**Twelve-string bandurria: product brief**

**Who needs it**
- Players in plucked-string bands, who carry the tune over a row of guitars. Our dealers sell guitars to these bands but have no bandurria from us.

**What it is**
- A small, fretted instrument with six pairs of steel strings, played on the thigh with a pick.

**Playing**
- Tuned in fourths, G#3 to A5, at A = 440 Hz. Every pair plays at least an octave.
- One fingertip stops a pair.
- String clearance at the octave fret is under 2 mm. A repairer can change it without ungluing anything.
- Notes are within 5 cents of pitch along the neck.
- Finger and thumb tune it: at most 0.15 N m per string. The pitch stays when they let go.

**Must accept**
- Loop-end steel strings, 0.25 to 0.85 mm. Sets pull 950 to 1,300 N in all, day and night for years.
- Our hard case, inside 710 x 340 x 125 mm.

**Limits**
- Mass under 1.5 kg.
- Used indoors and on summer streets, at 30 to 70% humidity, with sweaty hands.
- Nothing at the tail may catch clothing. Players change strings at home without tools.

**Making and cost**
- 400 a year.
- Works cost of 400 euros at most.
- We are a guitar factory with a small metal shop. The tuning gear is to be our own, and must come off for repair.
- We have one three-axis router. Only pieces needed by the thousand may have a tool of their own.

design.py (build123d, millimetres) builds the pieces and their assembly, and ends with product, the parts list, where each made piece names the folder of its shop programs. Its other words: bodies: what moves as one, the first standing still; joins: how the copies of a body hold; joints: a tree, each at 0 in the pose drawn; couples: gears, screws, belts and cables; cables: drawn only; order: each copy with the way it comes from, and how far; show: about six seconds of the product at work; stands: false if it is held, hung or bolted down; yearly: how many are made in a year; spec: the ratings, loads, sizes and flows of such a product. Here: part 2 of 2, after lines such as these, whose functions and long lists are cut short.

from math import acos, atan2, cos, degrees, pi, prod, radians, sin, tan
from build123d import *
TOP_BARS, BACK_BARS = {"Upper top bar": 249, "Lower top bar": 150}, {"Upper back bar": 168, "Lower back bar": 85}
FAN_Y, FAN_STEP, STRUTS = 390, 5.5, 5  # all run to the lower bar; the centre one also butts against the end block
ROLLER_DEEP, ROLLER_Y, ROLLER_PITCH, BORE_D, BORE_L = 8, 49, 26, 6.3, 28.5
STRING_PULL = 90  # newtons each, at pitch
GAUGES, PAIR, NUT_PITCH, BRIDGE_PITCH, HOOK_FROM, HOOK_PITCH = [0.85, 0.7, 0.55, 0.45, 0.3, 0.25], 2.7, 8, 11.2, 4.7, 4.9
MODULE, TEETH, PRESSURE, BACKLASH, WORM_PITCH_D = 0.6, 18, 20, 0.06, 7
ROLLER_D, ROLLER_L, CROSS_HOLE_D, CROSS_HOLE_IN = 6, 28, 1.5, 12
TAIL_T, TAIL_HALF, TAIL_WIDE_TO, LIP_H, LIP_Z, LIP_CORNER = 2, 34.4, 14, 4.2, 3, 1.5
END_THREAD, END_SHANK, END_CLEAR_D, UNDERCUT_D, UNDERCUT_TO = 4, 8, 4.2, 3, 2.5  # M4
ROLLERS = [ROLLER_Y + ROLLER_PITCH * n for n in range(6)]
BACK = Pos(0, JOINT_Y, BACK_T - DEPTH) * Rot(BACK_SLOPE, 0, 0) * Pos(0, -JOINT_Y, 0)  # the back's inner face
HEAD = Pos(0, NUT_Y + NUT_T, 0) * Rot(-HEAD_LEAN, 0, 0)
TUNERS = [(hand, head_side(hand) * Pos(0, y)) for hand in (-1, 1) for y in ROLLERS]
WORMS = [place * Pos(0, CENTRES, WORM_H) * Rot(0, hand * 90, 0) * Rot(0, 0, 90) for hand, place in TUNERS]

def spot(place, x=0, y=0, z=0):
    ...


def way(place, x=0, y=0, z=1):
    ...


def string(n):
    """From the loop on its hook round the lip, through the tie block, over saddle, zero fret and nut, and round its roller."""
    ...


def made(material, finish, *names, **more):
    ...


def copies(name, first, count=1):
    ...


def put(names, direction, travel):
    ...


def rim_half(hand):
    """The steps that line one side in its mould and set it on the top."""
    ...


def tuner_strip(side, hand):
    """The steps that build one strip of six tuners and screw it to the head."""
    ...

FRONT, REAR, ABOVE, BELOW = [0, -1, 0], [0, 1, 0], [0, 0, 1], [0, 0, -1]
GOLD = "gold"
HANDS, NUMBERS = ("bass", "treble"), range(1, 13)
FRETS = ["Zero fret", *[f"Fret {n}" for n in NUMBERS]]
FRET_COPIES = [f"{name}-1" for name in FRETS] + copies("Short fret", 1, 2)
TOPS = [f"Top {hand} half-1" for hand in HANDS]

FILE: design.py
GLUED = {
    "Top bass half-1": ["Top treble half-1", "Top bass lining-1", "Soundhole patch-2", "Left binding-1", *copies("Fan strut", 3, 3)],
    "Top treble half-1": ["Top treble lining-1", "Soundhole patch-1", "Right binding-1", *copies("Fan strut", 1, 3)],
    **{name: TOPS for name in ("Rosette-1", "Bridge-1")},
    **{f"{name}-1": [*TOPS, *copies("Soundhole patch", 1, 2), *[f"Top {hand} lining-1" for hand in HANDS]] for name in TOP_BARS},
    **{f"{name}-1": ["Back-1", *[f"Back {hand} lining-1" for hand in HANDS]] for name in BACK_BARS},
    "Fan strut-3": ["Lower top bar-1", "End block-1"],
    "Graft-1": [*TOPS, "Upper top bar-1", "Neck-1"],
    "Neck-1": [*TOPS, "Bass side-1", "Treble side-1", "Back-1", "Heel cap-1", "Head veneer-1", "Nut-1"],
    "End block-1": [*TOPS, "Bass side-1", "Treble side-1", "Tail strip-1", "Back-1", "Left binding-1", "Right binding-1"],
    "Bass side-1": ["Top bass lining-1", "Back bass lining-1", "Left binding-1", "Right binding-2"],
    "Treble side-1": ["Top treble lining-1", "Back treble lining-1", "Right binding-1", "Left binding-2"],
    "Back-1": ["Back bass lining-1", "Back treble lining-1", "Label-1", "Right binding-2", "Left binding-2"],
    "Fingerboard-1": ["Neck-1", *TOPS],
}

product = {
    "name": "Bandurria",
    "yearly": 400,
    "pieces": {
        **made("mahogany", "#9a5026 mahogany", "Neck"),  # head scarfed on and heel stacked before routing
        **made("cedar", "#c4762b cedar wood", "Top bass half", "Top treble half"),
        **made("maple", "maple", "Rosette"),
        **made("spruce", "spruce", *TOP_BARS, *BACK_BARS, "Fan strut", "Soundhole patch", "Graft", "End block"),
        **made("beech", "beech", *[f"{plate} {hand} lining" for plate in ("Top", "Back") for hand in HANDS]),
        **made("rosewood", "rosewood", "Bass side", "Treble side", "Tail strip", "Left binding", "Right binding", "Heel cap", "Head veneer"),
        **made("rosewood", "#2e1f1e rosewood", "Bridge"),
        **made("plywood", "rosewood", "Back"),  # laminated rosewood
        **made("card", "#6f6258 card", "Label"),
        **made("rosewood", "#1f1e1e ebony wood", "Fingerboard"),
        **made("nickel silver", "nickel", *FRETS, "Short fret"),
        **made("melamine", "white plastic", "Nut", "Saddle"),
        **made("ABS", "#e8d5a5 plastic", "Bridge trim"),
        **made("brass C260", GOLD, "Tuner plate", "Tailpiece", "Cover band", "Cover face"),
        **made("brass C260", GOLD, "Post", set=True),
        **made("cold-heading steel C10C", "nickel", "Worm", set=True),
        **made("brass C360", "nickel", "Collar"),
        **made("acrylic", "#e6e6ea plastic", "Button"),
        **made("brass C360", "brass", "Wheel"),
        **made("free-cutting steel 11SMnPb30", "nickel", "Roller"),
        **made("brass C360", GOLD, "End button", threads=[{"male": True, "d": END_THREAD, "pitch": 0.7, "from": [0, 0, -UNDERCUT_TO], "to": [0, 0, -END_SHANK]}]),
        "Washer": {"bought": "ISO7089 M2.5", "finish": GOLD},
        "Wheel screw": {"bought": "ISO7045 M2.5x6", "finish": GOLD},  # 0.15 N m, with thread lock
        "Plate screw": {"bought": "TAPPING 2.2x6.5", "finish": GOLD},
        "Standoff": {"bought": "STANDOFF M4x8"},
        "Tail screw": {"bought": "WOOD 3.5x25", "finish": GOLD},
    },
    "bodies": {
        "frame": ["Neck-1"],
        **{f"key {n}": [f"Worm-{n}", *copies("Collar", 2 * n - 1, 2), f"Button-{n}"] for n in NUMBERS},
        **{f"roller {n}": [f"Roller-{n}", f"Wheel-{n}", f"Washer-{n}", f"Wheel screw-{n}"] for n in NUMBERS},
    },
    "joins": [
        *[[piece, other, "glue"] for piece, others in GLUED.items() for other in others],
        *[[trim, "Bridge-1", "glue"] for trim in copies("Bridge trim", 1, 2)],
        ["Saddle-1", "Bridge-1", "rests"],  # the strings hold it in its slot; without them it lifts out to be filed
        *[[fret, "Fingerboard-1", "glue"] for fret in FRET_COPIES],  # pressed in and held by the tang's barbs; glue only fills the slot
        *[[f"Post-{n + 1}", f"Tuner plate-{n // 12 + 1}", "stake"] for n in range(24)],
        *[[f"Worm-{n}", f"Collar-{2 * n - 1}", "stake"] for n in NUMBERS],
        *[[f"Button-{n}", f"Worm-{n}", "press"] for n in NUMBERS],  # set hot, so that the plastic flows into the knurl
        ["Standoff-1", "Tailpiece-1", "press"],  # clinched: the brass flows into a groove under its flush head, both left undrawn
        ["Cover face-1", "Cover band-1", "solder"],
    ],
    "joints": [
        *[{"name": f"tune {n}", "type": "hinge", "on": "frame", "moves": f"key {n}", "at": spot(place), "axis": way(place)} for n, place in zip(NUMBERS, WORMS)],
        *[{"name": f"wind {n}", "type": "hinge", "on": "frame", "moves": f"roller {n}", "at": spot(place), "axis": way(place)} for n, (_, place) in zip(NUMBERS, TUNERS)],
    ],
    "couples": [{"follows": f"wind {n}", "drive": f"tune {n}", "ratio": hand / TEETH, "between": [f"Wheel-{n}", f"Worm-{n}"]} for n, (hand, _) in zip(NUMBERS, TUNERS)],
    "cables": [string(n) for n in range(12)],  # eight are wound; all go on before the cover, and their coils turn with the rollers

    "order": [
        {"put": ["Neck-1"]},
        {"group": "top", "steps": [
            {"put": TOPS[:1]}, put(TOPS[1:], [1, 0, 0], 10), put("Rosette-1", FRONT, 10), put("Upper top bar-1, Lower top bar-1", REAR, 20),
            put([*copies("Soundhole patch", 1, 2), "Graft-1", *copies("Fan strut", 1, STRUTS)], REAR, 20)]},
        put("@top", FRONT, 25),
        put("End block-1", REAR, 100),
        *[step for hand in HANDS for step in rim_half(hand)],
        put("Tail strip-1", BELOW, 10),
        {"group": "back", "steps": [{"put": ["Back-1"]}, put("Upper back bar-1, Lower back bar-1, Label-1", FRONT, 20)]},
        put("@back", REAR, 30),
        *[put(f"{hand} binding-{n}", direction, 15) for n, direction in ((1, FRONT), (2, way(BACK, z=-1))) for hand in ("Left", "Right")],
        put("Heel cap-1", way(BACK, z=-1), 15),
        put("Head veneer-1", way(HEAD), 10),
        put("Fingerboard-1", FRONT, 10),
        put(FRET_COPIES, FRONT, 10),
        put("Bridge-1", FRONT, 10),
        put("Bridge trim-1, Bridge trim-2, Saddle-1, Nut-1", FRONT, 12),
        *tuner_strip(1, -1),
        *tuner_strip(2, 1),
        {"group": "tail", "steps": [{"put": ["Tailpiece-1"]}, put("Standoff-1", ABOVE, 10)]},
        put("@tail", BELOW, 15),
        put("Tail screw-1, Tail screw-2", BELOW, 25),
        {"group": "cover", "steps": [{"put": ["Cover band-1"]}, put("Cover face-1", FRONT, 10)]},
        put("@cover", BELOW, 20),
        put("End button-1", BELOW, 15),
    ],
    "show": [
        {"move": {f"tune {n}": -540 for n in NUMBERS[:6]}, "seconds": 2},
        {"move": {f"tune {n}": -540 for n in NUMBERS[6:]}, "seconds": 2},
        {"move": {f"tune {n}": 0 for n in NUMBERS}, "seconds": 2},
    ],
    "stands": False,
    "spec": {
        "size": [309, 110, 643],
        "grams": 1200,
        "work": [{"drive": "tune 1", "by": "finger", "out": "wind 1", "travel": 360 / TEETH, "newtons": round(STRING_PULL * (ROLLER_D + GAUGES[0]) / 2)}],
        "loads": [
            {"on": "Tailpiece-1", "newtons": 12 * STRING_PULL, "way": ABOVE, "at": spot(Location(), 0, 0, LIP_Z)},
            {"on": "Neck-1", "newtons": 12 * STRING_PULL, "way": BELOW, "at": spot(HEAD, 0, ROLLERS[2], -ROLLER_DEEP)},
            {"joint": "wind 1", "newton_metres": round(STRING_PULL * (ROLLER_D + GAUGES[0]) / 2000, 2)},
        ],
    },
}
